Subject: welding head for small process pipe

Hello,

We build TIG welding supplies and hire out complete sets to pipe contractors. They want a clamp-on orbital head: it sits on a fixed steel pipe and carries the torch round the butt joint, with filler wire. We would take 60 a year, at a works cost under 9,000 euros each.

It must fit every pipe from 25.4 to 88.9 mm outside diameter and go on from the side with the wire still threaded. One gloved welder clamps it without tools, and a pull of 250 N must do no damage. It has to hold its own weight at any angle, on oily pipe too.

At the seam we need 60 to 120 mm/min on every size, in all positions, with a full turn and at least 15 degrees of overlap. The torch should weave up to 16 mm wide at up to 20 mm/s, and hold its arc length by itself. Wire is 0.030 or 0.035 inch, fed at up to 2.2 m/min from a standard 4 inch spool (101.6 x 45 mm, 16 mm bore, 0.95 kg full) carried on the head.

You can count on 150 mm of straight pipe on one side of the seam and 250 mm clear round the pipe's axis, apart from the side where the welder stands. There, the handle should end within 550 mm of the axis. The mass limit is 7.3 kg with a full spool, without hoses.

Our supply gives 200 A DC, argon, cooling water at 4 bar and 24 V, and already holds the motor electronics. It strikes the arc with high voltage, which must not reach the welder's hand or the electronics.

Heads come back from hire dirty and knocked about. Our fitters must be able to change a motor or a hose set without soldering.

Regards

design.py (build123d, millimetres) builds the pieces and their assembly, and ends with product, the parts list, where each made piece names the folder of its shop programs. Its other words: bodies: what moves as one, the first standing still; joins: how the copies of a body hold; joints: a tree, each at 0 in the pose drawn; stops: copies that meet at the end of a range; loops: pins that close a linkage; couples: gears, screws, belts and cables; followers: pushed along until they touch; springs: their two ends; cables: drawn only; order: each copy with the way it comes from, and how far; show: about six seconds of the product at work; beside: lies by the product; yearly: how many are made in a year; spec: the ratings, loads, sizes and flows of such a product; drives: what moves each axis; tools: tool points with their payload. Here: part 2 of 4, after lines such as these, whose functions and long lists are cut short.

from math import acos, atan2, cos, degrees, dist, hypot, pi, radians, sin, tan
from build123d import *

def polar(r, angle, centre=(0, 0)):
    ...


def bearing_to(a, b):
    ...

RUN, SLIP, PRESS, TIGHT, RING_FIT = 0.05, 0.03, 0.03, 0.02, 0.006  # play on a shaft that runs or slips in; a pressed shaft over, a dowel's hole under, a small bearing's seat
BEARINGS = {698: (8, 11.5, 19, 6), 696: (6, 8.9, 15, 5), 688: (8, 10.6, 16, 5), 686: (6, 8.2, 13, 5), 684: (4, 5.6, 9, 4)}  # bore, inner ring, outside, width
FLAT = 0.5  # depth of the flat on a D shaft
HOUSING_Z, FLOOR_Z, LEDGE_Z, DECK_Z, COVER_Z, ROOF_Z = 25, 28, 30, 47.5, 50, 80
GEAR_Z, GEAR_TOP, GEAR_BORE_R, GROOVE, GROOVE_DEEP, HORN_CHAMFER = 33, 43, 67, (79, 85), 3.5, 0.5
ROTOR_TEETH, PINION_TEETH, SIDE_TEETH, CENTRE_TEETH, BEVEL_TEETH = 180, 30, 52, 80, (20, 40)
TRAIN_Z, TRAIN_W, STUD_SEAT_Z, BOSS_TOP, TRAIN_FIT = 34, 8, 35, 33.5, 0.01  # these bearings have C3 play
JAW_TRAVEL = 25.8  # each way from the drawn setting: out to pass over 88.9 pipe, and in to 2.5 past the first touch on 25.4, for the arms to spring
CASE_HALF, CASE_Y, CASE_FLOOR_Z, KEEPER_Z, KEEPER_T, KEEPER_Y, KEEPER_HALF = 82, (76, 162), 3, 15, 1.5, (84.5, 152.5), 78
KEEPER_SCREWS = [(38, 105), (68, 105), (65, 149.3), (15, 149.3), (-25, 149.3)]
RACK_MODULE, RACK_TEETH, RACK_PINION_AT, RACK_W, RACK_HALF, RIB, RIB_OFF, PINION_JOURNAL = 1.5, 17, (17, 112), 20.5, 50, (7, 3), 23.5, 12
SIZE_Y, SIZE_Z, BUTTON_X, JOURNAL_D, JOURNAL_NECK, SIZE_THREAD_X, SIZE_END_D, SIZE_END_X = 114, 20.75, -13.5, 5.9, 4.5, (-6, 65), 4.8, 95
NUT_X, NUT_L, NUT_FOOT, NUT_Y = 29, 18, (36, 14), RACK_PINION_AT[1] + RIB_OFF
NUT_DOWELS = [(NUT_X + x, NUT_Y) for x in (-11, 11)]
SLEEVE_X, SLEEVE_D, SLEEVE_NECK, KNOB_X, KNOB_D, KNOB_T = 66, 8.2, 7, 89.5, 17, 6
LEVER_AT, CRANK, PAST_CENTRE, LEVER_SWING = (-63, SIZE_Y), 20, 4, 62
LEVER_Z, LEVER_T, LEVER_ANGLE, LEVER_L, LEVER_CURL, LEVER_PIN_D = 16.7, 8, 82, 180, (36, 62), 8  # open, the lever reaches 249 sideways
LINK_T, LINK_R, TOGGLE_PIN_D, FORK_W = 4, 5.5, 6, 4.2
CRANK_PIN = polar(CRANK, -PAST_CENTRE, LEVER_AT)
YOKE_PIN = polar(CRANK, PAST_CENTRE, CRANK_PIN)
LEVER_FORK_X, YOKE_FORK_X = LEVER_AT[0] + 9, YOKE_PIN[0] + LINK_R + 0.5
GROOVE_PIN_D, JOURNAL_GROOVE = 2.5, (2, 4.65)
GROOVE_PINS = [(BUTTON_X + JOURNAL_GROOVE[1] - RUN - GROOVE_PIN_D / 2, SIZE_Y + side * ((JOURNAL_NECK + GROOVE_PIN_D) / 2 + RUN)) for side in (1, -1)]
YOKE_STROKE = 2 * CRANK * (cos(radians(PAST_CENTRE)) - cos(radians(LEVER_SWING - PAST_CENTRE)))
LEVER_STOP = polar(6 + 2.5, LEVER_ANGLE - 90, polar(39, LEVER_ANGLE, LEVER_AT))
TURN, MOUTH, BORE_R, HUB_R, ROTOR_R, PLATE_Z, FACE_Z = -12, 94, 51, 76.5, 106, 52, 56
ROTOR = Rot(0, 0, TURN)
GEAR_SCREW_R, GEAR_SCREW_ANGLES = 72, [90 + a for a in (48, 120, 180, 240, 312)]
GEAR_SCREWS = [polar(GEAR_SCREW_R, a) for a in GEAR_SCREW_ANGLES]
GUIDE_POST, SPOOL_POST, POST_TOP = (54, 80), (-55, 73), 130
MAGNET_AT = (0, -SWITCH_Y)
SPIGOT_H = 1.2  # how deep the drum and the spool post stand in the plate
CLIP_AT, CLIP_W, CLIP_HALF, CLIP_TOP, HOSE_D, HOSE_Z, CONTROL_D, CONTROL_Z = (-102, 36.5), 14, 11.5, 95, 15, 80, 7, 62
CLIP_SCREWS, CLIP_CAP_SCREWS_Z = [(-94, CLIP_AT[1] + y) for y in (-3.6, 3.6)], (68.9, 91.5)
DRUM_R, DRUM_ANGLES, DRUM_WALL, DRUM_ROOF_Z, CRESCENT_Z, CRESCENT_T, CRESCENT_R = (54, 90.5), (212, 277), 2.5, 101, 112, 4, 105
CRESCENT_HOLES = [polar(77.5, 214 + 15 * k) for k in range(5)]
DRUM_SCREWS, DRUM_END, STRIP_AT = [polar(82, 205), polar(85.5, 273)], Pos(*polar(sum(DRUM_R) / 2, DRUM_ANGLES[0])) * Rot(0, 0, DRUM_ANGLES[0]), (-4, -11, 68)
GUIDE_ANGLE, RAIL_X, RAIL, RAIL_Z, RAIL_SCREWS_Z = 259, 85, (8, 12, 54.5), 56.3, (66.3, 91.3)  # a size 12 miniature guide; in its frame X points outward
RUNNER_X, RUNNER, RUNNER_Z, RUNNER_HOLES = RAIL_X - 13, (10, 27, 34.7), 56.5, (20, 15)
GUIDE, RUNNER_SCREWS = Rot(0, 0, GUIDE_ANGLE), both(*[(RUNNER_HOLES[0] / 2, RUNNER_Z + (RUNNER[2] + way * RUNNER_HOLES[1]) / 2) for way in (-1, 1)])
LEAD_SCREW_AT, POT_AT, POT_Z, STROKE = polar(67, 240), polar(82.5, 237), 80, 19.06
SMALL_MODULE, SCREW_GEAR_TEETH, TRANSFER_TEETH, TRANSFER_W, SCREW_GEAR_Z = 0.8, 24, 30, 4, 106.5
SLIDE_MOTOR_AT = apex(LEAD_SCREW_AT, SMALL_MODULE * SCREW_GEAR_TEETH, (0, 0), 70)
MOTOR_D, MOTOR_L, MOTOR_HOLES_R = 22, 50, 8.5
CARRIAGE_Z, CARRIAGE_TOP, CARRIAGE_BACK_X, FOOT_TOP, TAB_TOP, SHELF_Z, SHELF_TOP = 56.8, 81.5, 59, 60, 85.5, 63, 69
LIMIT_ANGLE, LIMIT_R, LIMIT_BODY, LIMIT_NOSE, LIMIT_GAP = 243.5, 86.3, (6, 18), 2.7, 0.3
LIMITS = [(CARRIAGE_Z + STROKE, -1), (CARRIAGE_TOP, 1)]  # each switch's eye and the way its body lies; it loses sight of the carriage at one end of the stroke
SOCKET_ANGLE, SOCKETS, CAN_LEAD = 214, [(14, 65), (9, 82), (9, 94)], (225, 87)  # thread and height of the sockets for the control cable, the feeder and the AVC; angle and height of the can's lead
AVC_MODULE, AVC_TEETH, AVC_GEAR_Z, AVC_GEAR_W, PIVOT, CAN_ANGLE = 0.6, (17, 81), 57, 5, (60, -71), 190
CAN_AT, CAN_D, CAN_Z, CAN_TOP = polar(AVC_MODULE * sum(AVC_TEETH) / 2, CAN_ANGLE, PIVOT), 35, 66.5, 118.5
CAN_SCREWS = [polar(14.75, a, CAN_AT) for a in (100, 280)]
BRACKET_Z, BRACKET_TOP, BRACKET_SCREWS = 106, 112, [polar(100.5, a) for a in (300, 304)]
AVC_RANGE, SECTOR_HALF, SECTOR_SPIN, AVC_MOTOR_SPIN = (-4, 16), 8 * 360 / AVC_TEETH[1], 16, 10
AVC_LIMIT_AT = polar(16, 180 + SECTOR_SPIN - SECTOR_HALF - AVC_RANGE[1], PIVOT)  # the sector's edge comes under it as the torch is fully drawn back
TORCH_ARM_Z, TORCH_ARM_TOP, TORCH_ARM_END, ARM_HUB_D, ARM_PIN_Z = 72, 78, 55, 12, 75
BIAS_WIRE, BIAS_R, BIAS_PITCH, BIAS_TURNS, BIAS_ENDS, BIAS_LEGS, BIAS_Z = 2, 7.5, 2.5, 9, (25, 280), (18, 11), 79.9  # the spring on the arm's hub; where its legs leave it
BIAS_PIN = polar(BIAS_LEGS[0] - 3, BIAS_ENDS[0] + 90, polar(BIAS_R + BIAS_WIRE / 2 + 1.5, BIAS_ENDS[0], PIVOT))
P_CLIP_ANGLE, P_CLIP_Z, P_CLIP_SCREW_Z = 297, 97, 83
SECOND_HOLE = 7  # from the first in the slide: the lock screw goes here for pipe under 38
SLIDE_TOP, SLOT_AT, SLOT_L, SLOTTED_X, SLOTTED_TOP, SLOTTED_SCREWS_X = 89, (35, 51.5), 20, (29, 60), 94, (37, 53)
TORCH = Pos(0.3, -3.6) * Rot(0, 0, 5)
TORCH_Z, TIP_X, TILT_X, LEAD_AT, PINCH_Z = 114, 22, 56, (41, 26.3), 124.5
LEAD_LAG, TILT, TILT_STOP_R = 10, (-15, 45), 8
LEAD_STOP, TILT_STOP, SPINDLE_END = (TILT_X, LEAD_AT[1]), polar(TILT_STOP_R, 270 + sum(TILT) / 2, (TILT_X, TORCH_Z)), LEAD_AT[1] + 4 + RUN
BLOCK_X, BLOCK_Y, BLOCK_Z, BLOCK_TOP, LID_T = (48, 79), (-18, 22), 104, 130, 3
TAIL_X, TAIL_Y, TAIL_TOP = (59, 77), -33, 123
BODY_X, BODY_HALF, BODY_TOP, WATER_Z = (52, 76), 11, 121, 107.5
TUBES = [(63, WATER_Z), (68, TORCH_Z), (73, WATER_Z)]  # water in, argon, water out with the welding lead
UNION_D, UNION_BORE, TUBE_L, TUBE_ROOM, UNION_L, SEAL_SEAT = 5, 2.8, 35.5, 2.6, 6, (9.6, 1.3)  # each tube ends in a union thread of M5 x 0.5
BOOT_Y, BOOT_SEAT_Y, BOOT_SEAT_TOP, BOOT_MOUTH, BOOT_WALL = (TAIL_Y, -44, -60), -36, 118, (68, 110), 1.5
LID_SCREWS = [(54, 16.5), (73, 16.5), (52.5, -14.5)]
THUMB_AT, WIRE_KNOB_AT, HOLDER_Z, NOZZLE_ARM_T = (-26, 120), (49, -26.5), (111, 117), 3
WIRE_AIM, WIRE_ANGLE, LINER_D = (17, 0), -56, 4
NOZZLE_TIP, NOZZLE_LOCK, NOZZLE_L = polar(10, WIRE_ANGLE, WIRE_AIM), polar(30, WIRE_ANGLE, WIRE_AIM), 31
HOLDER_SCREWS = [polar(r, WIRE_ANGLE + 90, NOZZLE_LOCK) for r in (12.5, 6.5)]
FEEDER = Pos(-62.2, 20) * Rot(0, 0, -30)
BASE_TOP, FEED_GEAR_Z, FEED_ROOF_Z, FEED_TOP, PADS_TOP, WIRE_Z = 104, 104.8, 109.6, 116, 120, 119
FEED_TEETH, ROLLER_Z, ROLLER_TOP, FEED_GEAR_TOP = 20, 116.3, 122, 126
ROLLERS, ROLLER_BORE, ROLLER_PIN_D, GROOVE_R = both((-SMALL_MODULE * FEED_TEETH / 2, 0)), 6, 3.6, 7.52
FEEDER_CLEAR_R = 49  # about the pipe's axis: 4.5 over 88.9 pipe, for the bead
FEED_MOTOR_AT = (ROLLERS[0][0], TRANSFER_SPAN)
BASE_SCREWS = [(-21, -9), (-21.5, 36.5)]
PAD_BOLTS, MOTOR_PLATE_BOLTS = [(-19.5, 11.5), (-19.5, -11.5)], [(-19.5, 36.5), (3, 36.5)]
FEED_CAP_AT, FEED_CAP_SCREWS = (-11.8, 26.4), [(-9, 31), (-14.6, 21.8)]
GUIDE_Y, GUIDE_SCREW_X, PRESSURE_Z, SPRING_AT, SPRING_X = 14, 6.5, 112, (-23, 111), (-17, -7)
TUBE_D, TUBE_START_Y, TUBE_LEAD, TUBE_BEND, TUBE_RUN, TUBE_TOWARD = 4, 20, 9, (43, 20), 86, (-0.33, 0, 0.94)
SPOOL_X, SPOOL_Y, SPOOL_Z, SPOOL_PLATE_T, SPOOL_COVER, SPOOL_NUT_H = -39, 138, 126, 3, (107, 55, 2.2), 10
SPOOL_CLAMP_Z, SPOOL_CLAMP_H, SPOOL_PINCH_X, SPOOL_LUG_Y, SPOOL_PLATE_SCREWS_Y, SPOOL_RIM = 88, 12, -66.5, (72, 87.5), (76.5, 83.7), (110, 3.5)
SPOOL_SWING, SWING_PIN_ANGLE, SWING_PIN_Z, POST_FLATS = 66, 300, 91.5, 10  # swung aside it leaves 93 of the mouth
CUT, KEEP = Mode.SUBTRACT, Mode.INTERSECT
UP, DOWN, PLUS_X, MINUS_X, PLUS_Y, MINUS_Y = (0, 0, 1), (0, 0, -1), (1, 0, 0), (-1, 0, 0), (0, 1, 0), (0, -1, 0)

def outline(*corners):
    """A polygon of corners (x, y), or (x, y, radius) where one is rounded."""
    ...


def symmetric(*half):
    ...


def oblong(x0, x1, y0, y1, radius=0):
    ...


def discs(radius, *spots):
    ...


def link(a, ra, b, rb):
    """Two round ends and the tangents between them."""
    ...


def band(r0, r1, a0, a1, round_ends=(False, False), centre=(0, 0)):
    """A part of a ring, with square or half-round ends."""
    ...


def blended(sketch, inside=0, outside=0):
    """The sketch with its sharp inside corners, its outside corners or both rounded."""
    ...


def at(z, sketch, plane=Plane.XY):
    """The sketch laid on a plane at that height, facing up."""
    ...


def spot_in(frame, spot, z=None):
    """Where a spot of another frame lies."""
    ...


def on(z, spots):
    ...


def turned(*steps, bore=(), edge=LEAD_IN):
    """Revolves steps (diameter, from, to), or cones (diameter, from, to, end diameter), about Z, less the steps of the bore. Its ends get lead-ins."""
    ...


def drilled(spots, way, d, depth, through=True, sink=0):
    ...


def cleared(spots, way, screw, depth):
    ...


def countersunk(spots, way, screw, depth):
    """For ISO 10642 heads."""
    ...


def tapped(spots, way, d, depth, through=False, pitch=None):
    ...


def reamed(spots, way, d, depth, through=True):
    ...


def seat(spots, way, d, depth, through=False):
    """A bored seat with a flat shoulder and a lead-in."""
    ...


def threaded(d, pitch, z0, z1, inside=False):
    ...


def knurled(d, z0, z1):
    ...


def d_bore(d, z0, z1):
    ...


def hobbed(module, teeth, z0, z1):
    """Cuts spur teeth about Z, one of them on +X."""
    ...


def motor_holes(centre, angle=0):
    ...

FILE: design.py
def make_keeper():  # holds the racks down and guides the yoke
    (y0, y1), reach = KEEPER_Y, NUT_FOOT[0] / 2 + JAW_TRAVEL + 0.3
    plan = outline((-KEEPER_HALF, y0), (KEEPER_HALF, y0), (KEEPER_HALF, y1, 5), (-43, y1), (-43, y1 + 5), (-KEEPER_HALF, y1 + 5, 5))
    slots = oblong(YOKE_PIN[0] - LINK_R - YOKE_STROKE, YOKE_PIN[0] + 12, SIZE_Y - 4.12, SIZE_Y + 4.12) + oblong(NUT_X - reach, NUT_X + reach, NUT_Y - NUT_FOOT[1] / 2 - 0.4, NUT_Y + NUT_FOOT[1] / 2 + 0.4)
    with BuildPart() as keeper:
        extrude(at(KEEPER_Z, plan - slots - oblong(-66, -24, 129, 141, 4) - oblong(-50, 8, 90, 101, 4)), KEEPER_T)
        cleared(on(KEEPER_Z + KEEPER_T, KEEPER_SCREWS), DOWN, 3, KEEPER_T)
        for spot, d in ((LEVER_STOP, 5 + TIGHT), (LEVER_AT, LEVER_PIN_D + SLIP), (RACK_PINION_AT, PINION_JOURNAL)):
            reamed(on(KEEPER_Z + KEEPER_T, [spot]), DOWN, d, KEEPER_T)
    return keeper.part


def make_size_nut():
    (length, width), z0, top = NUT_FOOT, KEEPER_Z - SLIP, HOUSING_Z - 0.1
    foot = oblong(-length / 2, length / 2, NUT_Y - width / 2, NUT_Y + width / 2)
    with BuildPart() as nut:
        extrude(at(z0, Pos(NUT_X, 0) * symmetric((NUT_L / 2, SIZE_Y - 5.5), (NUT_L / 2, SIZE_Y + 8, 4.5), (length / 2, NUT_Y - width / 2), (length / 2, NUT_Y + width / 2))), top - z0)
        extrude(at(z0, oblong(0, 60, 100, 150) - Pos(NUT_X, 0) * foot), KEEPER_T + 0.15, mode=CUT)
        reamed(on(z0, NUT_DOWELS), UP, 6 + TIGHT, top - z0)
        countersunk([(NUT_X, NUT_Y, top)], DOWN, 5, top - z0)
        tapped([(NUT_X + NUT_L / 2, SIZE_Y, SIZE_Z)], MINUS_X, 6, NUT_L, through=True)
    return nut.part


def make_size_screw():  # its D end slides in the knob
    start, end, length = (x - BUTTON_X for x in (*SIZE_THREAD_X, SIZE_END_X))
    with BuildPart() as screw:
        turned((JOURNAL_D - RUN, 0, JOURNAL_GROOVE[0]), (JOURNAL_NECK, *JOURNAL_GROOVE), (JOURNAL_D - RUN, JOURNAL_GROOVE[1], start), (6, start, end), (SIZE_END_D - RUN, end, length))
        threaded(6, 1, start, end)
        extrude(at(end, oblong(SIZE_END_D / 2 - FLAT - RUN, 5, -5, 5)), length, mode=CUT)
    return screw.part


def make_size_knob():
    """Its sleeve is necked for the case's wall, so that it stays out when the lever is open."""
    wall, grip = (KEEPER_HALF + 0.4 - SLEEVE_X, CASE_HALF + 0.1 - SLEEVE_X), KNOB_X - SLEEVE_X
    with BuildPart() as knob:
        turned((SLEEVE_D, 0, wall[0]), (SLEEVE_NECK, *wall), (SLEEVE_D, wall[1], grip), (KNOB_D, grip, grip + KNOB_T), edge=0.4)
        knurled(KNOB_D, grip + 0.6, grip + KNOB_T - 0.6)
        drilled([(0, 0, grip + KNOB_T)], DOWN, SIZE_END_D + 0.2, grip + KNOB_T - 12, through="flat")
        d_bore(SIZE_END_D, 0, 12)
    return knob.part


def make_yoke():  # the screw's end thrusts on the floor of its bore, and two pins in its groove draw it back
    x, floor, top = YOKE_PIN[0], KEEPER_Z + KEEPER_T + 0.1, HOUSING_Z - 0.15
    with BuildPart() as yoke:
        extrude(at(floor, oblong(x - LINK_R, BUTTON_X + 7, SIZE_Y - 7, SIZE_Y + 7, 3)), top - floor)
        extrude(at(KEEPER_Z + 0.1, oblong(x - LINK_R, x + 11, SIZE_Y - 4, SIZE_Y + 4)), KEEPER_T)
        extrude(at(SIZE_Z - FORK_W / 2, oblong(-60, YOKE_FORK_X, 100, 130)), FORK_W, mode=CUT)
        reamed(on(top, GROOVE_PINS), DOWN, GROOVE_PIN_D - TIGHT, top - floor)
        drilled([(BUTTON_X + 7, SIZE_Y, SIZE_Z)], MINUS_X, JOURNAL_D, 7, through="flat")
        reamed([(*YOKE_PIN, top)], DOWN, TOGGLE_PIN_D - TIGHT, top - KEEPER_Z - 0.1)
    return yoke.part


def make_toggle_link():
    with BuildPart() as toggle:
        extrude(link((0, 0), LINK_R, (CRANK, 0), LINK_R), LINK_T)
        reamed(on(LINK_T, [(0, 0), (CRANK, 0)]), DOWN, TOGGLE_PIN_D + SLIP, LINK_T)
    return toggle.part


def make_lever_pin():  # its square end fills the keeper's hole
    with BuildPart() as pin:
        turned((LEVER_PIN_D - TIGHT, KEEPER_Z + RUN, HOUSING_Z), (LEVER_PIN_D - TIGHT, HOUSING_Z, HOUSING_Z + 0.5, LEVER_PIN_D + PRESS), (LEVER_PIN_D + PRESS, HOUSING_Z + 0.5, BOSS_TOP - 0.2), edge=0.15)
    return pin.part


def lever_plan():
    """Hub, crank, tapering shank and curled tip."""
    radius, turn = LEVER_CURL
    frame = Pos(*LEVER_AT) * Rot(0, 0, LEVER_ANGLE)
    shank = outline((0, -6), (60, -6), (150, -3), (LEVER_L, -3), (LEVER_L, 3), (150, 3), (60, 6), (0, 6))
    tip = band(radius - 3, radius + 3, -90, turn - 90, (False, True), (LEVER_L, radius))
    return frame * (shank + tip) + link(LEVER_AT, 9, CRANK_PIN, LINK_R + 0.5)


def make_clamp_lever():
    with BuildPart() as lever:
        extrude(at(LEVER_Z, lever_plan()), LEVER_T)
        extrude(at(SIZE_Z - FORK_W / 2, oblong(LEVER_FORK_X, 0, 100, 124)), FORK_W, mode=CUT)  # forked round the link
        reamed(on(LEVER_Z + LEVER_T, [LEVER_AT]), DOWN, LEVER_PIN_D + TIGHT, LEVER_T)
        reamed(on(LEVER_Z + LEVER_T, [CRANK_PIN]), DOWN, TOGGLE_PIN_D - TIGHT, LEVER_T)
    return lever.part


# ---------------------------------------------------------------- Rotor
def mouth():
    return oblong(-MOUTH / 2, MOUTH / 2, 0, 120)


def gear_pockets():
    """Lighten the ring between its screws; the rotor's hub covers them."""
    return Sketch() + [band(GEAR_SCREW_R - 3.2, GEAR_SCREW_R + 3.2, a + 8, b - 8, (True, True)) for a, b in zip(GEAR_SCREW_ANGLES, GEAR_SCREW_ANGLES[1:])]


def make_rotor_gear():
    horns = symmetric((MOUTH / 2 + HORN_CHAMFER, GEAR_Z), (MOUTH / 2, GEAR_Z + HORN_CHAMFER), (MOUTH / 2, GEAR_TOP - HORN_CHAMFER), (MOUTH / 2 + HORN_CHAMFER, GEAR_TOP))
    with BuildPart() as gear:
        turned((ROTOR_TEETH + 2, GEAR_Z, GEAR_TOP), bore=[(2 * GEAR_BORE_R, GEAR_Z, GEAR_TOP)])
        extrude(at(GEAR_Z, discs(GROOVE[1]) - discs(GROOVE[0])), GROOVE_DEEP, mode=CUT)
        extrude(at(GEAR_Z + 2.5, gear_pockets()), GEAR_TOP, mode=CUT)
        hobbed(1, ROTOR_TEETH, GEAR_Z, GEAR_TOP)
        extrude(at(0, horns, Plane.XZ), -ROTOR_R, mode=CUT)
        countersunk(on(GEAR_Z, GEAR_SCREWS), UP, 4, GEAR_TOP - GEAR_Z)
    return gear.part


def post_slot():
    """Takes the flats of the spool post's foot."""
    x, y = SPOOL_POST
    return ROTOR * link((x, y - 4.5), POST_FLATS / 2, (x, y + 4.5), POST_FLATS / 2)


def make_rotor():
    spigot, plate = GEAR_TOP - 3, FACE_Z - PLATE_Z
    base_screws = [spot_in(FEEDER, s) for s in BASE_SCREWS]
    with BuildPart() as rotor:
        extrude(at(PLATE_Z, discs(ROTOR_R)), plate)
        extrude(at(GEAR_TOP, discs(HUB_R)), PLATE_Z - GEAR_TOP)
        extrude(at(spigot, discs(GEAR_BORE_R - SLIP)), 3)
        extrude(at(spigot, discs(BORE_R) + ROTOR * mouth()), FACE_Z, mode=CUT)
        extrude(at(spigot, band(BORE_R + 3, GEAR_BORE_R - 3, 156, 209, (True, True)) + band(BORE_R + 3, GEAR_BORE_R - 3, -109, 10, (True, True))), PLATE_Z + 1 - spigot, mode=CUT)
        extrude(at(FACE_Z - SPIGOT_H, post_slot()), SPIGOT_H, mode=CUT)
        drilled(on(FACE_Z, [SLIDE_MOTOR_AT, spot_in(FEEDER, FEED_MOTOR_AT)]), DOWN, MOTOR_D + 1, FACE_Z + MOTOR_L + 0.5 - DRUM_ROOF_Z, through="flat")  # for the motors' ends
        seat(on(FACE_Z, [LEAD_SCREW_AT]), DOWN, 9 + RING_FIT, 4)  # H7: the lead screw's bearing slips in as the drum is set on
        drilled(on(FACE_Z - 4, [LEAD_SCREW_AT]), DOWN, 6.5, 1, through="flat")
        seat(on(FACE_Z, DRUM_SCREWS), DOWN, 9, SPIGOT_H)
        drilled(on(PLATE_Z, [spot_in(ROTOR, MAGNET_AT)]), UP, 6.1, 2, through="flat")
        tapped(on(GEAR_TOP, [spot_in(ROTOR, s) for s in GEAR_SCREWS]), UP, 4, 7.5)
        countersunk(on(PLATE_Z, DRUM_SCREWS + base_screws + [spot_in(ROTOR, GUIDE_POST), spot_in(ROTOR, SPOOL_POST)]), UP, 4, plate)
        countersunk(on(PLATE_Z, CLIP_SCREWS), UP, 3, plate)
    return rotor.part


def make_guide_post():
    length = POST_TOP - FACE_Z
    with BuildPart() as post:
        turned((9.5, 0, length - 3), (11.5, length - 3, length), edge=0.5)
        tapped([(0, 0, 0)], UP, 4, 9.5)
    return post.part


def clip_half(side):
    """The inner (1) or outer (-1) half of the clip; together they squeeze the bushes on to the hose bundle and the control cable."""
    x, y = CLIP_AT
    edge, foot = x + side * CLIP_HALF, FACE_Z + 0.5 * (side < 0)
    section = outline((x, foot), (edge, foot, 3 * (side < 0)), (edge, CLIP_TOP, 1), (x, CLIP_TOP)) - discs(HOSE_D / 2 + 1, (x, HOSE_Z)) - discs(CONTROL_D / 2 + 0.75, (x, CONTROL_Z))
    extrude(at(-y - CLIP_W / 2, section, Plane.XZ), CLIP_W)
    return [(edge, y, z) for z in CLIP_CAP_SCREWS_Z]


def make_hose_clip():
    with BuildPart() as clip:
        tapped(clip_half(1), MINUS_X, 3, CLIP_HALF, through=True)
        tapped(on(FACE_Z, CLIP_SCREWS), UP, 3, 7.2)
    return clip.part


def make_hose_clip_cap():
    with BuildPart() as cap:
        countersunk(clip_half(-1), PLUS_X, 3, CLIP_HALF)
    return cap.part


# ---------------------------------------------------------------- Oscillator and AVC
SLIDE_MOTOR_SPIN = bearing_to(SLIDE_MOTOR_AT, LEAD_SCREW_AT) + 90


def outside_drum(angle, z):
    return (*polar(DRUM_R[1], angle), z)


def limit_screws_z():
    return [z + way * (LIMIT_BODY[1] / 2) for z, way in LIMITS]


def make_drum():
    (inner, outer), gear = DRUM_R, SMALL_MODULE * SCREW_GEAR_TEETH / 2
    flats = GUIDE * oblong(RAIL_X, 100, -30, 30) + Rot(0, 0, LIMIT_ANGLE) * oblong(LIMIT_R, 100, -30, 30) + DRUM_END * oblong(-20, 20, -30, STRIP_AT[1])  # for the rail, the switches and the socket strip
    room = blended(band(inner + DRUM_WALL, outer - DRUM_WALL, DRUM_ANGLES[0], DRUM_ANGLES[1] + 15, (True, False)) - flats - discs(4.5, *DRUM_SCREWS), outside=4.2)
    with BuildPart() as drum:
        extrude(at(FACE_Z, band(inner, outer, *DRUM_ANGLES, (True, False))), CRESCENT_Z - FACE_Z)
        extrude(at(FACE_Z, room), DRUM_ROOF_Z - FACE_Z, mode=CUT)
        extrude(at(FACE_Z, discs(4.5 - SLIP, *DRUM_SCREWS)), 0.1 - SPIGOT_H)
        extrude(at(DRUM_ROOF_Z, GUIDE * oblong(CARRIAGE_BACK_X - 0.8, RAIL_X + 0.2, -RUNNER[1] / 2 - 1.5, RUNNER[1] / 2 + 1.5, 3.2)), 20, mode=CUT)  # the guide runs up into the roof
        extrude(at(DRUM_ROOF_Z + 5, discs(gear + 2.2, SLIDE_MOTOR_AT) + discs(gear + 1.3, LEAD_SCREW_AT)), 10, mode=CUT)  # the gears' room
        seat(on(DRUM_ROOF_Z, [LEAD_SCREW_AT]), UP, 9 - RING_FIT, 4)
        drilled(on(DRUM_ROOF_Z + 5, [LEAD_SCREW_AT]), DOWN, 6.5, 1)
        reamed(on(DRUM_ROOF_Z, [SLIDE_MOTOR_AT]), UP, 10, 5)
        countersunk(on(DRUM_ROOF_Z + 5, motor_holes(SLIDE_MOTOR_AT, SLIDE_MOTOR_SPIN)), DOWN, 2, 5)
        tapped(on(CRESCENT_Z, [POT_AT]), DOWN, 6, CRESCENT_Z - DRUM_ROOF_Z, through=True, pitch=0.5)
        tapped(on(CRESCENT_Z, CRESCENT_HOLES[::4]), DOWN, 3, 8)
        tapped(on(FACE_Z + 0.1 - SPIGOT_H, DRUM_SCREWS), UP, 4, 10.5)
        countersunk([outside_drum(GUIDE_ANGLE, z) for z in RAIL_SCREWS_Z], (*polar(-1, GUIDE_ANGLE), 0), 4, outer - RAIL_X)
        countersunk([outside_drum(LIMIT_ANGLE, z) for z in limit_screws_z()], (*polar(-1, LIMIT_ANGLE), 0), 2, outer - LIMIT_R)
        for d, z in SOCKETS:
            tapped([outside_drum(SOCKET_ANGLE, z)], (*polar(-1, SOCKET_ANGLE), 0), d, DRUM_WALL + 1.5, through=True, pitch=0.5)
    return drum.part


def make_crescent():
    plan = band(DRUM_R[0], CRESCENT_R, DRUM_ANGLES[0], 288.5, (True, False)) - discs(CAN_D / 2 + 2.5, CAN_AT) - oblong(13, 60, CAN_AT[1], 0)
    with BuildPart() as crescent:
        extrude(at(CRESCENT_Z, blended(plan, inside=4.2, outside=0.8)), CRESCENT_T)
        drilled(on(CRESCENT_Z + CRESCENT_T, CRESCENT_HOLES[1:3]), DOWN, 6.5, CRESCENT_T)
        drilled(on(CRESCENT_Z + CRESCENT_T, CRESCENT_HOLES[3:4]), DOWN, 6.5, 0.8, through="flat")  # blind, over the guide
        drilled(on(CRESCENT_Z + CRESCENT_T, CRESCENT_HOLES[::4]), DOWN, 6.5, 2.5, through="flat")
        cleared(on(CRESCENT_Z + CRESCENT_T - 2.5, CRESCENT_HOLES[::4]), DOWN, 3, CRESCENT_T - 2.5)
    return crescent.part


def make_lead_screw():
    top = SCREW_GEAR_Z + TRANSFER_W + 1
    with BuildPart() as screw:
        turned((4 + RING_FIT, FACE_Z - 4, FACE_Z), (4.7, FACE_Z, FACE_Z + 2), (6, FACE_Z + 2, DRUM_ROOF_Z - 2), (4.7, DRUM_ROOF_Z - 2, DRUM_ROOF_Z), (4 + RING_FIT, DRUM_ROOF_Z, top))
        threaded(6, 1, FACE_Z + 2, DRUM_ROOF_Z - 2)
        extrude(at(SCREW_GEAR_Z, oblong(2 - FLAT, 5, -5, 5)), top, mode=CUT)
    return screw.part


def make_lead_nut():
    with BuildPart() as nut:
        turned((10 + PRESS, 0, 13), bore=[(6, 0, 13)])
        threaded(6, 1, 0, 13, inside=True)
    return nut.part


def d_gear(module, teeth, width):
    with BuildPart() as gear:
        turned((module * (teeth + 2), 0, width), edge=0)
        hobbed(module, teeth, 0, width)
        d_bore(4 + SLIP, 0, width)
    return gear.part


def make_transfer_gear():
    return d_gear(SMALL_MODULE, TRANSFER_TEETH, TRANSFER_W)


def make_screw_gear():
    return d_gear(SMALL_MODULE, SCREW_GEAR_TEETH, TRANSFER_W)


def make_avc_pinion():
    return d_gear(AVC_MODULE, AVC_TEETH[0], AVC_GEAR_W)


def web_plan():
    return band(92, CRESCENT_R, 289, 307) - discs(CAN_D / 2 + 0.6, CAN_AT)


def make_carriage():
    half, (x, y) = RUNNER[1] / 2, CAN_AT
    spine = [(*spot_in(GUIDE, spot), r) for *spot, r in ((CARRIAGE_BACK_X, 36, 0), (CARRIAGE_BACK_X, -20, 0), (RUNNER_X, -20, 0), (RUNNER_X, half + 3, 3.2))]
    collar = [(x - 22, y - 1.5, 3.2), (x - 19.8, y - 21, 20), polar(CRESCENT_R, 289), polar(95, 297), CAN_AT]  # ties the block to the web, round the can
    tip, side, toward = LIMIT_R - LIMIT_BODY[0] - LIMIT_GAP, -11.6, Rot(0, 0, LIMIT_ANGLE)
    flag = toward * outline((59, 3.5, 7), (59, side, 7), (72, side, 5), (tip, -3), (tip, 3.5, 1))  # holds the nut; the limit switches look at its tip
    foot = toward * outline((68, side), (85, side, 1.8), (85, -6.5, 1.8), (tip, -6.5, 3.2), (tip, 0), (68, 0))
    block = blended(outline(*spine, *collar) + flag, inside=3.2)
    shelf = block + link(CAN_AT, CAN_D / 2 + 2, PIVOT, 9) + band(90, CRESCENT_R, 289, 307) + outline(CAN_AT, polar(CRESCENT_R, 307), polar(8.9, 350, PIVOT)) + discs(5, AVC_LIMIT_AT)
    spring_room = discs(BIAS_R + BIAS_WIRE, PIVOT) + spun(PIVOT, 0, BIAS_ENDS[1]) * oblong(-20, BIAS_R + BIAS_WIRE / 2, -20, 0)  # the spring's upper leg bears on this flat
    with BuildPart() as carriage:
        extrude(at(SHELF_Z, blended(shelf, inside=3.2)), SHELF_TOP - SHELF_Z)
        extrude(at(CARRIAGE_Z, block & oblong(-60, x - 25, -80, 0)), SHELF_Z - CARRIAGE_Z)
        extrude(at(SHELF_TOP, block + web_plan() - discs(CAN_D / 2 + 0.6, CAN_AT) - spring_room), CARRIAGE_TOP - SHELF_TOP)
        extrude(at(CARRIAGE_Z, foot), FOOT_TOP - CARRIAGE_Z)  # the potentiometer's plunger bears on this foot
        extrude(at(CARRIAGE_TOP, GUIDE * oblong(CARRIAGE_BACK_X, RUNNER_X, -half - 0.7, half + 0.7, 2.5)), TAB_TOP - CARRIAGE_TOP)
        extrude(at(CARRIAGE_TOP, web_plan() - spring_room), BRACKET_Z - CARRIAGE_TOP)
        extrude(at(CAN_Z, discs(CAN_D / 2 + RUN, CAN_AT)), SHELF_TOP - CAN_Z, mode=CUT)
        seat(on(SHELF_Z, [PIVOT]), UP, 13 - RING_FIT, 5)
        drilled(on(SHELF_Z + 5, [PIVOT]), UP, 10, SHELF_TOP - SHELF_Z - 5)
        reamed(on(CAN_Z, [CAN_AT]), DOWN, 10, CAN_Z - SHELF_Z)
        seat(on(CARRIAGE_Z, [LEAD_SCREW_AT]), UP, 10, 14)
        drilled(on(CARRIAGE_Z + 14, [LEAD_SCREW_AT]), UP, 7, CARRIAGE_TOP - CARRIAGE_Z - 14)
        drilled([spot_in(GUIDE, (CARRIAGE_BACK_X - 1, y), z) for y, z in RUNNER_SCREWS], (*polar(1, GUIDE_ANGLE), 0), 6, RUNNER_X - CARRIAGE_BACK_X - 4, through="flat")
        cleared([spot_in(GUIDE, (RUNNER_X - 5, y), z) for y, z in RUNNER_SCREWS], (*polar(1, GUIDE_ANGLE), 0), 3, 5)
        tapped(on(SHELF_Z, [AVC_LIMIT_AT]), UP, 4, SHELF_TOP - SHELF_Z, through=True, pitch=0.5)
        countersunk(on(SHELF_Z, motor_holes(CAN_AT, AVC_MOTOR_SPIN) + CAN_SCREWS), UP, 2, CAN_Z - SHELF_Z)
        tapped(on(BRACKET_Z, BRACKET_SCREWS), DOWN, 2.5, 7)
        tapped([(*polar(CRESCENT_R, P_CLIP_ANGLE), P_CLIP_SCREW_Z)], (*polar(-1, P_CLIP_ANGLE), 0), 4, 7, through=True)
    return carriage.part


def make_motor_can():
    length = CAN_TOP - CAN_Z
    with BuildPart() as can:
        turned((CAN_D, 0, length - 1.5), (CAN_D - 4, length - 1.5, length), bore=[(MOTOR_D + 2, 0, MOTOR_L + 0.5)])
        tapped([(x - CAN_AT[0], y - CAN_AT[1], 0) for x, y in CAN_SCREWS], UP, 2, 5)
        drilled([(*polar(CAN_D / 2, CAN_LEAD[0]), CAN_LEAD[1] - CAN_Z)], (*polar(-1, CAN_LEAD[0]), 0), 4, 6)  # for the motor's lead
    return can.part


def make_pivot_bracket():
    with BuildPart() as bracket:
        extrude(at(BRACKET_Z, blended(web_plan() + discs(9, PIVOT), inside=3.2)), BRACKET_TOP - BRACKET_Z)
        seat(on(BRACKET_TOP, [PIVOT]), DOWN, 13 - RING_FIT, 5)
        drilled(on(BRACKET_TOP - 5, [PIVOT]), DOWN, 10, BRACKET_TOP - BRACKET_Z - 5)
        countersunk(on(BRACKET_TOP, BRACKET_SCREWS), DOWN, 2.5, BRACKET_TOP - BRACKET_Z)
    return bracket.part


def make_pivot_shaft():  # it slips into its bearings; the screw in its end draws their inner rings and the arm against its collar
    collar, top = AVC_GEAR_Z + AVC_GEAR_W, BRACKET_TOP - 0.2
    with BuildPart() as shaft:
        turned((6 + PRESS, AVC_GEAR_Z, collar), (BEARINGS[686][1], collar, SHELF_Z), (6 - 2 * RING_FIT, SHELF_Z, top))
        extrude(at(AVC_GEAR_Z, oblong(3 - FLAT, 5, -5, 5)), AVC_GEAR_W, mode=CUT)
        reamed([(*polar(3, -SECTOR_SPIN), ARM_PIN_Z)], (*polar(-1, -SECTOR_SPIN), 0), 2.5, 6)
        tapped([(0, 0, top)], DOWN, 3, 7)
    return shaft.part


def make_avc_sector():
    with BuildPart() as sector:
        turned((AVC_MODULE * (AVC_TEETH[1] + 2), 0, AVC_GEAR_W), edge=0)
        hobbed(AVC_MODULE, AVC_TEETH[1], 0, AVC_GEAR_W)
        extrude(discs(30) - outline((7, -6, 4), (7, 6, 4), *[polar(r, 180 + way * SECTOR_HALF) for way, r in ((-1, 18), (-1, 40), (1, 40), (1, 18))]), AVC_GEAR_W, mode=CUT)
        d_bore(6, 0, AVC_GEAR_W)
    return sector.part


def make_torch_arm():
    x, y = PIVOT
    plan = outline((x - 8.2, y - 8.2, 8), (x + 8.8, y - 8.2, 8), (64, 0, 60), (SLOTTED_X[1], TORCH_ARM_END), (SLOTTED_X[0] + 2, TORCH_ARM_END), (SLOTTED_X[0] + 2, 40, 10), (47, 5, 40))
    with BuildPart() as arm:
        extrude(at(TORCH_ARM_Z, plan), TORCH_ARM_TOP - TORCH_ARM_Z)
        extrude(at(TORCH_ARM_TOP, discs(ARM_HUB_D / 2, PIVOT)), BRACKET_Z - 0.5 - TORCH_ARM_TOP)
        extrude(at(SHELF_Z + 5, discs(BEARINGS[686][1] / 2, PIVOT)), BRACKET_TOP - SHELF_Z - 10)  # between the bearings' inner rings
        reamed(on(BRACKET_TOP - 5, [PIVOT]), DOWN, 6, BRACKET_TOP - SHELF_Z - 10)
        reamed([(x + 8.8, y, ARM_PIN_Z)], MINUS_X, 2.5, 18)
        reamed(on(TORCH_ARM_TOP, [BIAS_PIN]), DOWN, 3, TORCH_ARM_TOP - TORCH_ARM_Z)
        tapped([(s, TORCH_ARM_END, (TORCH_ARM_Z + TORCH_ARM_TOP) / 2) for s in SLOTTED_SCREWS_X], MINUS_Y, 3, 8.5)
    return arm.part


def bias_coil():
    """The spring's left-hand coil, and the tips of its lower and upper leg."""
    turns = BIAS_TURNS + (BIAS_ENDS[0] - BIAS_ENDS[1]) % 360 / 360
    coil = Edge.make_helix(BIAS_PITCH, BIAS_PITCH * turns, BIAS_R, lefthand=True)
    return coil, Vector(BIAS_R, BIAS_LEGS[0]), coil @ 1 + Vector(polar(BIAS_LEGS[1], -360 * turns - 90))


def make_avc_spring():  # draws the torch back with 0.7 N m, twice its weight's moment, so that gears and gearbox stay on one flank
    coil, lower, upper = bias_coil()
    with BuildPart() as spring:
        sweep(Face(Wire.make_circle(BIAS_WIRE / 2, Plane(coil @ 0, z_dir=coil % 0))), coil, is_frenet=True)
        for tip, root in ((lower, coil @ 0), (upper, coil @ 1)):
            extrude(at(0, discs(BIAS_WIRE / 2 - 0.01), Plane(tip, z_dir=root - tip)), (root - tip).length + 0.1)
    return spring.part


def make_slotted_bracket():
    y0, y1 = TORCH_ARM_END, TORCH_ARM_END + 3
    section = outline((y0, TORCH_ARM_Z - 1), (y1, TORCH_ARM_Z - 1), (y1, SLOTTED_TOP, 1), (45, SLOTTED_TOP, 14), (37, SLIDE_TOP + 1), (37, SLIDE_TOP), (y0, SLIDE_TOP))
    with BuildPart() as bracket:
        extrude(at(SLOTTED_X[0], section, Plane.YZ), SLOTTED_X[1] - SLOTTED_X[0])
        extrude(at(SLIDE_TOP, link(SLOT_AT, 1.7, (SLOT_AT[0] + SLOT_L, SLOT_AT[1]), 1.7)), 10, mode=CUT)
        countersunk([(s, y1, (TORCH_ARM_Z + TORCH_ARM_TOP) / 2) for s in SLOTTED_SCREWS_X], MINUS_Y, 3, 3)
    return bracket.part


def make_torch_slide():
    z0 = TORCH_ARM_TOP + RUN
    with BuildPart() as slide:
        extrude(at(z0, outline((SLOTTED_X[0] + 1, TORCH_ARM_END - RUN, 1), (SLOTTED_X[0] + 1, 36, 5), (33, 18, 3), (66, 18, 2), (62, 36, 10), (SLOTTED_X[1], TORCH_ARM_END - RUN, 1))), SLIDE_TOP - z0)
        tapped(on(SLIDE_TOP, [SLOT_AT, polar(SECOND_HOLE, 0, SLOT_AT)]), DOWN, 3, SLIDE_TOP - z0, through=True)
        tapped(on(SLIDE_TOP, [spot_in(TORCH, LEAD_AT)]), DOWN, 4, SLIDE_TOP - z0, through=True)
        swing = [spot_in(TORCH, polar(dist(LEAD_AT, LEAD_STOP), a, LEAD_AT)) for a in (-LEAD_LAG, LEAD_LAG)]
        extrude(at(SLIDE_TOP - 2.5, link(swing[0], 1.3, swing[1], 1.3)), 2.5, mode=CUT)  # ends the lead and lag
    return slide.part

# ---------------------------------------------------------------- Torch
def make_tilt_clamp():
    y = LEAD_AT[1]
    section = outline((LEAD_AT[0] - 5.5, SLIDE_TOP), (TILT_X + 9, SLIDE_TOP), (TILT_X + 9, BLOCK_TOP - 1, 1.5), (TILT_X - 9, BLOCK_TOP - 1, 1.5), (TILT_X - 9, SLIDE_TOP + 6, 2.2), (LEAD_AT[0] - 5.5, SLIDE_TOP + 6))
    with BuildPart() as clamp:
        extrude(at(-y - 4, section - oblong(TILT_X - 1.05, TILT_X + 1.05, TORCH_Z, BLOCK_TOP), Plane.XZ), 8)
        reamed([(TILT_X, y - 4, TORCH_Z)], PLUS_Y, 10, 8)
        half = (TILT[1] - TILT[0]) / 2
        extrude(at(4 - y, band(TILT_STOP_R - 1.1, TILT_STOP_R + 1.1, 270 - half, 270 + half, (True, True), (TILT_X, TORCH_Z)), Plane.XZ), -2.5, mode=CUT)  # ends the tilt
        reamed(on(SLIDE_TOP, [LEAD_STOP]), UP, 2, 4, through=False)
        cleared(on(SLIDE_TOP, [LEAD_AT]), UP, 4, 6)
        cleared([(TILT_X + 9, y, PINCH_Z)], MINUS_X, 3, 8)
        tapped([(TILT_X - 9, y, PINCH_Z)], PLUS_X, 3, 8, through=True)
    return clamp.part


def torch_plan():
    (x0, x1), (y0, y1), (t0, t1) = BLOCK_X, BLOCK_Y, TAIL_X
    return outline((x0, y1), (x0, y0), (t0, y0), (t0, BOOT_SEAT_Y), (t1, BOOT_SEAT_Y), (t1, y0), (x1, y0), (x1, y1))


def make_torch_block():
    """The insulator round the cooled torch body."""
    roof = outline((BOOT_SEAT_Y - 1, BLOCK_Z), (BLOCK_Y[1], BLOCK_Z), (BLOCK_Y[1], TAIL_TOP - 1), (9.5, BLOCK_TOP), (-9.5, BLOCK_TOP), (BLOCK_Y[0], TAIL_TOP, 6.2), (TAIL_Y, TAIL_TOP),
                   (TAIL_Y, BOOT_SEAT_TOP), (BOOT_SEAT_Y - 1, BOOT_SEAT_TOP))
    with BuildPart() as block:
        extrude(at(BLOCK_Z, torch_plan()), BLOCK_TOP - BLOCK_Z)
        extrude(at(BLOCK_X[0], roof, Plane.YZ), BLOCK_X[1] - BLOCK_X[0], mode=KEEP)
        extrude(at(-SPINDLE_END, discs(5 - SLIP / 2, (TILT_X, TORCH_Z)), Plane.XZ), SPINDLE_END - BLOCK_Y[1])  # the tilt spindle
        extrude(at(BLOCK_Z, oblong(*BODY_X, -BODY_HALF, BODY_HALF, 3.2)), BODY_TOP - BLOCK_Z, mode=CUT)
        for first, last in (TUBES[::2], (TUBES[1], TUBES[1])):  # the tubes are held all round between block and lid
            extrude(at(BLOCK_Z, oblong(first[0] - TUBE_ROOM, last[0] + TUBE_ROOM, BOOT_SEAT_Y - 1, 0)), first[1] + TUBE_ROOM - BLOCK_Z, mode=CUT)
        drilled([(BLOCK_X[0], 0, TORCH_Z)], PLUS_X, 12.2, BODY_X[0] - BLOCK_X[0])
        drilled([(BLOCK_X[1], 0, TORCH_Z)], MINUS_X, 8.2, BLOCK_X[1] - BODY_X[1])
        cleared([(TAIL_X[1], *THUMB_AT)], MINUS_X, 3, TAIL_X[1] - TAIL_X[0])
        tapped(on(BLOCK_Z, LID_SCREWS), UP, 2.5, 6.5)
        tapped([(TILT_X, SPINDLE_END, TORCH_Z)], MINUS_Y, 3, 9)
        reamed([(TILT_STOP[0], BLOCK_Y[1], TILT_STOP[1])], MINUS_Y, 2, 4, through=False)
    return block.part


def make_tilt_cap():
    with BuildPart() as cap:
        turned((13, 0, 2.2), edge=0)
        countersunk([(0, 0, 2.2)], DOWN, 3, 2.2)
    return cap.part


def make_torch_lid():
    with BuildPart() as lid:
        extrude(at(BLOCK_Z - LID_T, torch_plan() - oblong(TAIL_X[1], 100, -50, 50)), LID_T)
        (left, low), (middle, high), (right, _) = TUBES
        for x0, x1, top in ((left - 2, right + 2, low - TUBE_ROOM), (left + TUBE_ROOM, right - TUBE_ROOM, low + 2), (middle - 2, middle + 2, high - TUBE_ROOM)):
            extrude(at(BLOCK_Z, oblong(x0, x1, BOOT_SEAT_Y, BOOT_SEAT_Y + 12)), top - BLOCK_Z)
        countersunk(on(BLOCK_Z - LID_T, LID_SCREWS), UP, 2.5, LID_T)
    return lid.part


def make_torch_body():
    x0, x1, half = BODY_X[0] + RUN, BODY_X[1] - RUN, BODY_HALF - RUN
    with BuildPart() as body:
        extrude(at(BLOCK_Z, oblong(x0, x1, -half, half, 3.3)), BODY_TOP - RUN - BLOCK_Z)
        drilled([(x, -half, z) for x, z in TUBES], PLUS_Y, 4.1, 4, through="flat")
        drilled([(x, 4 - half, z) for x, z in TUBES[::2]], PLUS_Y, 3, half + 2, through=False)
        drilled([(TUBES[1][0], 4 - half, TORCH_Z)], PLUS_Y, 3, half - 5)
        drilled([(x0, 5, WATER_Z)], PLUS_X, 3, TUBES[2][0] - x0, through=False)  # joins the water holes; its mouth is plugged
        tapped([(x0, 0, TORCH_Z)], PLUS_X, 8, x1 - x0, through=True, pitch=1)
        drilled([(x1, 0, TORCH_Z)], MINUS_X, *SEAL_SEAT, through="flat")  # squeezes the back cap's O-ring by a fifth
    return body.part


def make_torch_tube():
    with BuildPart() as tube:
        turned((4, 0, 4), (UNION_D, 4, TUBE_L), edge=0.2)
        threaded(UNION_D, 0.5, TUBE_L - UNION_L, TUBE_L)
        drilled([(0, 0, 0)], UP, UNION_BORE, TUBE_L / 2)
        drilled([(0, 0, TUBE_L)], DOWN, UNION_BORE, TUBE_L / 2)
    return tube.part


def make_wire_bracket():
    y, z = THUMB_AT
    with BuildPart() as bracket:
        extrude(at(HOLDER_Z[1], outline((TAIL_X[0], y - 6.5), (TAIL_X[0], y + 5.5), (WIRE_KNOB_AT[0] - 4.5, y + 4, 4), (WIRE_KNOB_AT[0] - 4.5, y - 5, 4))), TAIL_TOP - HOLDER_Z[1])
        extrude(at(HOLDER_Z[1], oblong(30, WIRE_KNOB_AT[0] + 4.5, -40, 0)), NOZZLE_ARM_T, mode=CUT)
        cleared(on(TAIL_TOP, [WIRE_KNOB_AT]), DOWN, 3, TAIL_TOP - HOLDER_Z[1] - NOZZLE_ARM_T)
        tapped([(TAIL_X[0], y, z)], MINUS_X, 3, 3.8)
    return bracket.part


def make_thumb_plate():
    y, z = THUMB_AT
    with BuildPart() as plate:
        extrude(at(TAIL_X[1], oblong(y - 7, y + 7, z - 4.8, z + 4.8, 1), Plane.YZ), 3)
        cleared([(TAIL_X[1], y, z)], PLUS_X, 3, 3)
    return plate.part


def knurled_cap(d, height):
    """Bonded over the head of an M3 cap screw."""
    with BuildPart() as cap:
        turned((d, 0, height), bore=[(3.5, 0, height - 3), (5.5 + RUN, height - 3, height)], edge=0.4)
        knurled(d, 0.4, height - 0.4)
    return cap.part


def make_thumb_knob():
    return knurled_cap(9, 9)


def make_wire_knob():
    return knurled_cap(13, 7)


def make_nozzle_arm():
    with BuildPart() as arm:
        extrude(at(HOLDER_Z[1], link(WIRE_KNOB_AT, 4, HOLDER_SCREWS[0], 2.9) + link(HOLDER_SCREWS[0], 2.9, HOLDER_SCREWS[1], 2.9) + link(HOLDER_SCREWS[1], 2.9, WIRE_KNOB_AT, 4)), NOZZLE_ARM_T)
        cleared(on(HOLDER_Z[1] + NOZZLE_ARM_T, HOLDER_SCREWS), DOWN, 2, NOZZLE_ARM_T)
        tapped(on(HOLDER_Z[1] + NOZZLE_ARM_T, [WIRE_KNOB_AT]), DOWN, 3, NOZZLE_ARM_T, through=True)
    return arm.part


def make_nozzle_holder():
    frame, height = Pos(*NOZZLE_LOCK) * Rot(0, 0, WIRE_ANGLE), HOLDER_Z[1] - HOLDER_Z[0]
    with BuildPart() as holder:
        extrude(at(HOLDER_Z[0], frame * oblong(-3, 3, -6, 15, 1.5)), height)
        reamed([(*spot_in(frame, (3, 0)), TORCH_Z)], (*polar(-1, WIRE_ANGLE), 0), 4, 6)
        tapped([(*spot_in(frame, (0, -6)), TORCH_Z)], (*polar(1, WIRE_ANGLE + 90), 0), 3, 4.7, through=True)
        tapped(on(HOLDER_Z[1], HOLDER_SCREWS), DOWN, 2, height, through=True)
    return holder.part


def make_wire_nozzle():
    with BuildPart() as nozzle:
        turned((2, 0, 9, 4 - SLIP), (4 - SLIP, 9, NOZZLE_L - 7), (5.8, NOZZLE_L - 7, NOZZLE_L), edge=0)
        tapped([(0, 0, NOZZLE_L)], DOWN, LINER_D, 4.5)  # the PTFE liner screws in
        drilled([(0, 0, NOZZLE_L - 5)], DOWN, 1.5, 14.3, through=False)
        drilled([(0, 0, 0)], UP, 1.2, NOZZLE_L - 19.3)
    return nozzle.part


# ---------------------------------------------------------------- Wire feeder
def make_feeder_base():
    with BuildPart() as base:
        extrude(at(FACE_Z, oblong(-27, 7.5, -16, 42, 5)), BASE_TOP - FACE_Z)
        extrude(at(FACE_Z, discs(MOTOR_D / 2 + 0.75, FEED_MOTOR_AT)), DRUM_ROOF_Z - FACE_Z, mode=CUT)
        seat(on(BASE_TOP, ROLLERS[:1]), DOWN, 13 - RING_FIT, 5)
        drilled(on(BASE_TOP - 5, ROLLERS[:1]), DOWN, 10, BASE_TOP - 5 - FACE_Z)
        reamed(on(BASE_TOP, [FEED_MOTOR_AT]), DOWN, 10, BASE_TOP - DRUM_ROOF_Z)
        countersunk(on(BASE_TOP, motor_holes(FEED_MOTOR_AT)), DOWN, 2, BASE_TOP - DRUM_ROOF_Z)
        tapped(on(BASE_TOP, PAD_BOLTS + MOTOR_PLATE_BOLTS), DOWN, 2.5, 10)
        tapped(on(FACE_Z, BASE_SCREWS), UP, 4, 9.5)
        extrude(at(FACE_Z, oblong(FEED_MOTOR_AT[0] - 2.1, FEED_MOTOR_AT[0] + 2.1, -20, FEED_MOTOR_AT[1])), 4.5, mode=CUT)  # for the motor's lead
    return base.part


def make_feeder_body():
    pivot, (spring_y, spring_z) = (GUIDE_SCREW_X, GUIDE_Y), SPRING_AT
    plan = outline((-24, 41, 3), (-24, -16, 2), (SPRING_X[1], -16, 2.2), (SPRING_X[1], spring_y - 4, 1), (11, spring_y - 4, 1), (11, 20, 2), (7.5, 24, 2.2), (7.5, 41, 3))
    with BuildPart() as body:
        extrude(at(BASE_TOP, plan), FEED_TOP - BASE_TOP)
        extrude(at(FEED_TOP, (oblong(-24, -8.9, 7, 16) + oblong(-24, -8.9, -16, -7)) - discs(9.5, ROLLERS[0]) & plan), PADS_TOP - FEED_TOP)
        extrude(at(PRESSURE_Z, outline((0, -7, 1.6), (20, -7), (20, 20.5), (0, 20.5, 1.6)) - discs(3 - SLIP, pivot)), 10, mode=CUT)  # the lever lies here, round its pivot
        extrude(at(BASE_TOP, discs(13.4, ROLLERS[0], FEED_MOTOR_AT)), FEED_ROOF_Z - BASE_TOP, mode=CUT)  # the gears' room
        extrude(at(FEED_TOP - 2, discs(9.1, FEED_CAP_AT)), 2, mode=CUT)
        seat(on(FEED_ROOF_Z, ROLLERS[:1]), UP, 13 - RING_FIT, 5)
        drilled(on(FEED_TOP, ROLLERS[:1]), DOWN, 10, FEED_TOP - FEED_ROOF_Z - 5)
        drilled(on(FEED_TOP - 2, [FEED_MOTOR_AT]), DOWN, 5, FEED_TOP - 2 - FEED_ROOF_Z)
        countersunk(on(PADS_TOP, PAD_BOLTS), DOWN, 2.5, PADS_TOP - BASE_TOP)
        countersunk(on(FEED_TOP, MOTOR_PLATE_BOLTS), DOWN, 2.5, FEED_TOP - BASE_TOP)
        tapped(on(FEED_TOP - 2, FEED_CAP_SCREWS), DOWN, 2, FEED_TOP - 2 - FEED_ROOF_Z, through=True)
        tapped(on(FEED_TOP, [pivot, (GUIDE_SCREW_X, -GUIDE_Y)]), DOWN, 2.5, 5.2)
        drilled([(SPRING_X[1], spring_y, spring_z)], PLUS_X, 3.8, 11 - SPRING_X[1])
    return body.part


def make_feeder_cap():
    with BuildPart() as cap:
        extrude(at(FEED_TOP - 2, discs(9, FEED_CAP_AT)), 2)
        countersunk(on(FEED_TOP, FEED_CAP_SCREWS), DOWN, 2, 2)
        drilled(on(FEED_TOP, [FEED_MOTOR_AT]), DOWN, 4, 2)
    return cap.part


def roller_seat():
    """Cuts the flat that drives a roller and its gear; they slip off by hand."""
    extrude(at(ROLLER_Z, oblong(ROLLER_BORE / 2 - FLAT - RUN, 5, -5, 5)), FEED_GEAR_TOP, mode=CUT)


def make_roller_shaft():
    top = FEED_GEAR_TOP + 0.1
    with BuildPart() as shaft:
        turned((6 + RING_FIT, BASE_TOP - 5, BASE_TOP), (8, BASE_TOP, FEED_GEAR_Z), (SMALL_MODULE * (TRANSFER_TEETH + 2), FEED_GEAR_Z, FEED_GEAR_Z + TRANSFER_W),
               (8, FEED_GEAR_Z + TRANSFER_W, FEED_ROOF_Z), (6 + RING_FIT, FEED_ROOF_Z, ROLLER_Z - 1), (6 + RING_FIT, ROLLER_Z - 1, ROLLER_Z, ROLLER_BORE - 0.1), (ROLLER_BORE - 0.1, ROLLER_Z, top))
        hobbed(SMALL_MODULE, TRANSFER_TEETH, FEED_GEAR_Z, FEED_GEAR_Z + TRANSFER_W)
        roller_seat()
        tapped([(0, 0, top)], DOWN, 2, 5.5)
    return shaft.part


def make_feed_roller():
    """Wire of 0.76 to 0.89 in its square V groove lifts the sprung roller by 0.1 to 0.3."""
    d, groove, height = SMALL_MODULE * FEED_TEETH - 0.1, WIRE_Z - ROLLER_Z, ROLLER_TOP - ROLLER_Z
    half = d / 2 - GROOVE_R
    with BuildPart() as roller:
        turned((d, 0, groove - half), (d, groove - half, groove, 2 * GROOVE_R), (2 * GROOVE_R, groove, groove + half, d), (d, groove + half, height))
        d_bore(ROLLER_BORE, 0, height)
    return roller.part


def make_feed_gear():
    width = FEED_GEAR_TOP - ROLLER_TOP
    with BuildPart() as gear:
        turned((SMALL_MODULE * (FEED_TEETH + 2), 0, width))
        hobbed(SMALL_MODULE, FEED_TEETH, 0, width)
        d_bore(ROLLER_BORE, 0, width)
        drilled([(0, -5, width)], DOWN, 1.5, width)
    return gear.part


def make_roller_bush():
    with BuildPart() as bush:
        turned((ROLLER_BORE - 0.1, FEED_TOP, FEED_GEAR_TOP), bore=[(ROLLER_PIN_D, FEED_TOP, FEED_GEAR_TOP)], edge=0.1)
        roller_seat()
    return bush.part


def make_roller_pin():
    top = FEED_GEAR_TOP + 0.1
    with BuildPart() as pin:
        turned((4 + PRESS, PRESSURE_Z + 0.1, FEED_TOP - RUN), (ROLLER_PIN_D - RUN, FEED_TOP - RUN, top), edge=0.2)
        tapped([(0, 0, top)], DOWN, 2, 5.5)
    return pin.part


def make_roller_cap():
    with BuildPart() as cap:
        turned((7.5, 0, 1.6), edge=0)
        countersunk([(0, 0, 1.6)], DOWN, 2, 1.6)
    return cap.part


def make_pressure_lever():
    pivot, (spring_y, spring_z), top = (GUIDE_SCREW_X, GUIDE_Y), SPRING_AT, FEED_TOP - RUN
    plan = outline((12.5, spring_y - 4, 1), (18.5, spring_y - 4, 1), (18.5, 6, 8), (11, 19.3, 4), (1.2, 19.3, 4.5), (2.5, -5.5, 4), (12.5, -5.5, 2.2))
    plan -= discs(FEEDER_CLEAR_R, spot_in(FEEDER.inverse(), (0, 0)))
    with BuildPart() as lever:
        extrude(at(PRESSURE_Z + RUN, plan), top - PRESSURE_Z - RUN)
        extrude(at(spring_z - 4, plan & oblong(12.5, 20, -30, 2)), top - spring_z + 4)
        reamed(on(top, [pivot]), DOWN, 6, top - PRESSURE_Z - RUN)
        reamed(on(top, ROLLERS[1:]), DOWN, 4, top - PRESSURE_Z - RUN)
        tapped([(12.5, spring_y, spring_z)], PLUS_X, 3, 6, through=True)
    return lever.part


def make_pressure_spring():
    with BuildPart() as spring:
        extrude(discs(2.9) - discs(2), SPRING_X[1] - SPRING_X[0] - 0.5)
    return spring.part


def make_wire_guide():
    """The inlet guide; turned over it is the outlet's."""
    with BuildPart() as guide:
        extrude(at(-3, outline((-8.8, 10, 1), (10, 10, 1), (10, 18, 2), (-5, 18, 2), (-8.8, 15, 1))), 6)
        reamed([(0, 18, 0)], MINUS_Y, 4, 4, through=False)
        drilled([(0, 10, 0)], PLUS_Y, 1.2, 4)
        cleared([(GUIDE_SCREW_X, GUIDE_Y, 3)], DOWN, 2.5, 6)
    return guide.part


def nipple(socket):
    with BuildPart() as part:
        turned((4 + PRESS, -3.5, 0), (5.8, 0, 8), edge=0.2)
        socket([(0, 0, 8)])
        drilled([(0, 0, -3.5)], UP, 1.2, 5.6)
    return part.part


def make_inlet_nipple():
    return nipple(lambda mouth: drilled(mouth, DOWN, TUBE_D + 0.1, 6, through="flat"))


def make_liner_nipple():
    """The PTFE liner screws in, so that the wire's thrust can't push it out."""
    return nipple(lambda mouth: tapped(mouth, DOWN, LINER_D, 4.5))


def inlet_tube_path():
    """Its start, the ends and middle of its bend, and its mouth."""
    (angle, radius), ahead, toward = TUBE_BEND, Vector(PLUS_Y), Vector(TUBE_TOWARD).normalized()
    start = Vector(0, TUBE_START_Y, WIRE_Z)
    bend = [start + ahead * (TUBE_LEAD + radius * sin(radians(a))) + toward * radius * (1 - cos(radians(a))) for a in (0, angle / 2, angle)]
    return start, *bend, bend[2] + (ahead * cos(radians(angle)) + toward * sin(radians(angle))) * TUBE_RUN


def inlet_tube():
    start, *bend, end = inlet_tube_path()
    with BuildPart() as tube:
        with BuildLine():
            Line(start, bend[0])
            ThreePointArc(*bend)
            Line(bend[2], end)
        with BuildSketch(Plane(start, z_dir=PLUS_Y)):
            Circle(TUBE_D / 2)
            Circle(TUBE_D / 2 - 1, mode=CUT)
        sweep()
    return tube.part


# ---------------------------------------------------------------- Spool holder
def make_spool_post():
    shoulder, top = SPOOL_CLAMP_Z - FACE_Z, SPOOL_CLAMP_Z + SPOOL_CLAMP_H + 0.1 - FACE_Z
    with BuildPart() as post:
        turned((13, -SPIGOT_H, shoulder), (10 - SLIP, shoulder, top))
        extrude(at(-SPIGOT_H, oblong(-8, 8, -8, 8) - oblong(SLIP - POST_FLATS / 2, POST_FLATS / 2 - SLIP, -9, 9)), SPIGOT_H + 0.3, mode=CUT)
        tapped([(0, 0, -SPIGOT_H)], UP, 4, 10.7)
        tapped([(0, 0, top)], DOWN, 4, 6.3)
        reamed([(*polar(5, SWING_PIN_ANGLE), SWING_PIN_Z - FACE_Z)], (*polar(-1, SWING_PIN_ANGLE), 0), 3, 10)
    return post.part


def make_spool_clamp():
    (x, y), top = SPOOL_POST, SPOOL_CLAMP_Z + SPOOL_CLAMP_H
    middle = top - SPOOL_CLAMP_H / 2
    plan = outline((x + 4.5, y - 8, 8), *[(SPOOL_X, s) for s in SPOOL_LUG_Y], (x + 6, SPOOL_LUG_Y[1], 2), (x + 2, y + 8, 4.2), (x - 5, y + 8, 5),
                   (x - 8, y + 5, 1.6), (SPOOL_PINCH_X - 4, y + 5, 1), (SPOOL_PINCH_X - 4, y - 5, 1), (x - 8, y - 5, 1.6), (x - 5, y - 8, 5))
    aim = SWING_PIN_ANGLE - SPOOL_SWING / 2
    corner = polar(-1.5 / sin(radians(SPOOL_SWING / 2)), aim, SPOOL_POST)
    notch = outline((*corner, 2), *[polar(18, aim + way * SPOOL_SWING / 2, corner) for way in (-1, 1)])  # its sides meet the post's pin at the ends of the swing
    with BuildPart() as clamp:
        extrude(at(SPOOL_CLAMP_Z, plan - oblong(x - 20, x, y - 1.3, y + 1.3)), SPOOL_CLAMP_H)
        extrude(at(SPOOL_CLAMP_Z, notch), SWING_PIN_Z + 1.8 - SPOOL_CLAMP_Z, mode=CUT)
        reamed(on(top, [SPOOL_POST]), DOWN, 10, SPOOL_CLAMP_H)
        cleared([(SPOOL_PINCH_X, y - 5, middle)], PLUS_Y, 3, 4)
        tapped([(SPOOL_PINCH_X, y + 5, middle)], MINUS_Y, 3, 4, through=True)
        tapped([(SPOOL_X, s, middle) for s in SPOOL_PLATE_SCREWS_Y], MINUS_X, 3, 8.2)
    return clamp.part


def make_spool_plate():
    middle = SPOOL_CLAMP_Z + SPOOL_CLAMP_H / 2
    lug = oblong(SPOOL_LUG_Y[0], SPOOL_Y, SPOOL_CLAMP_Z - 1, SPOOL_CLAMP_Z + SPOOL_CLAMP_H + 1, 2)
    with BuildPart() as plate:
        extrude(at(SPOOL_X, blended(discs(SPOOL_COVER[0] / 2 + 1.5, (SPOOL_Y, SPOOL_Z)) + lug, inside=4), Plane.YZ), SPOOL_PLATE_T)
        countersunk([(SPOOL_X + SPOOL_PLATE_T, s, middle) for s in SPOOL_PLATE_SCREWS_Y], MINUS_X, 3, SPOOL_PLATE_T)
        countersunk([(SPOOL_X + SPOOL_PLATE_T, SPOOL_Y, SPOOL_Z)], MINUS_X, 4, SPOOL_PLATE_T)
    return plate.part
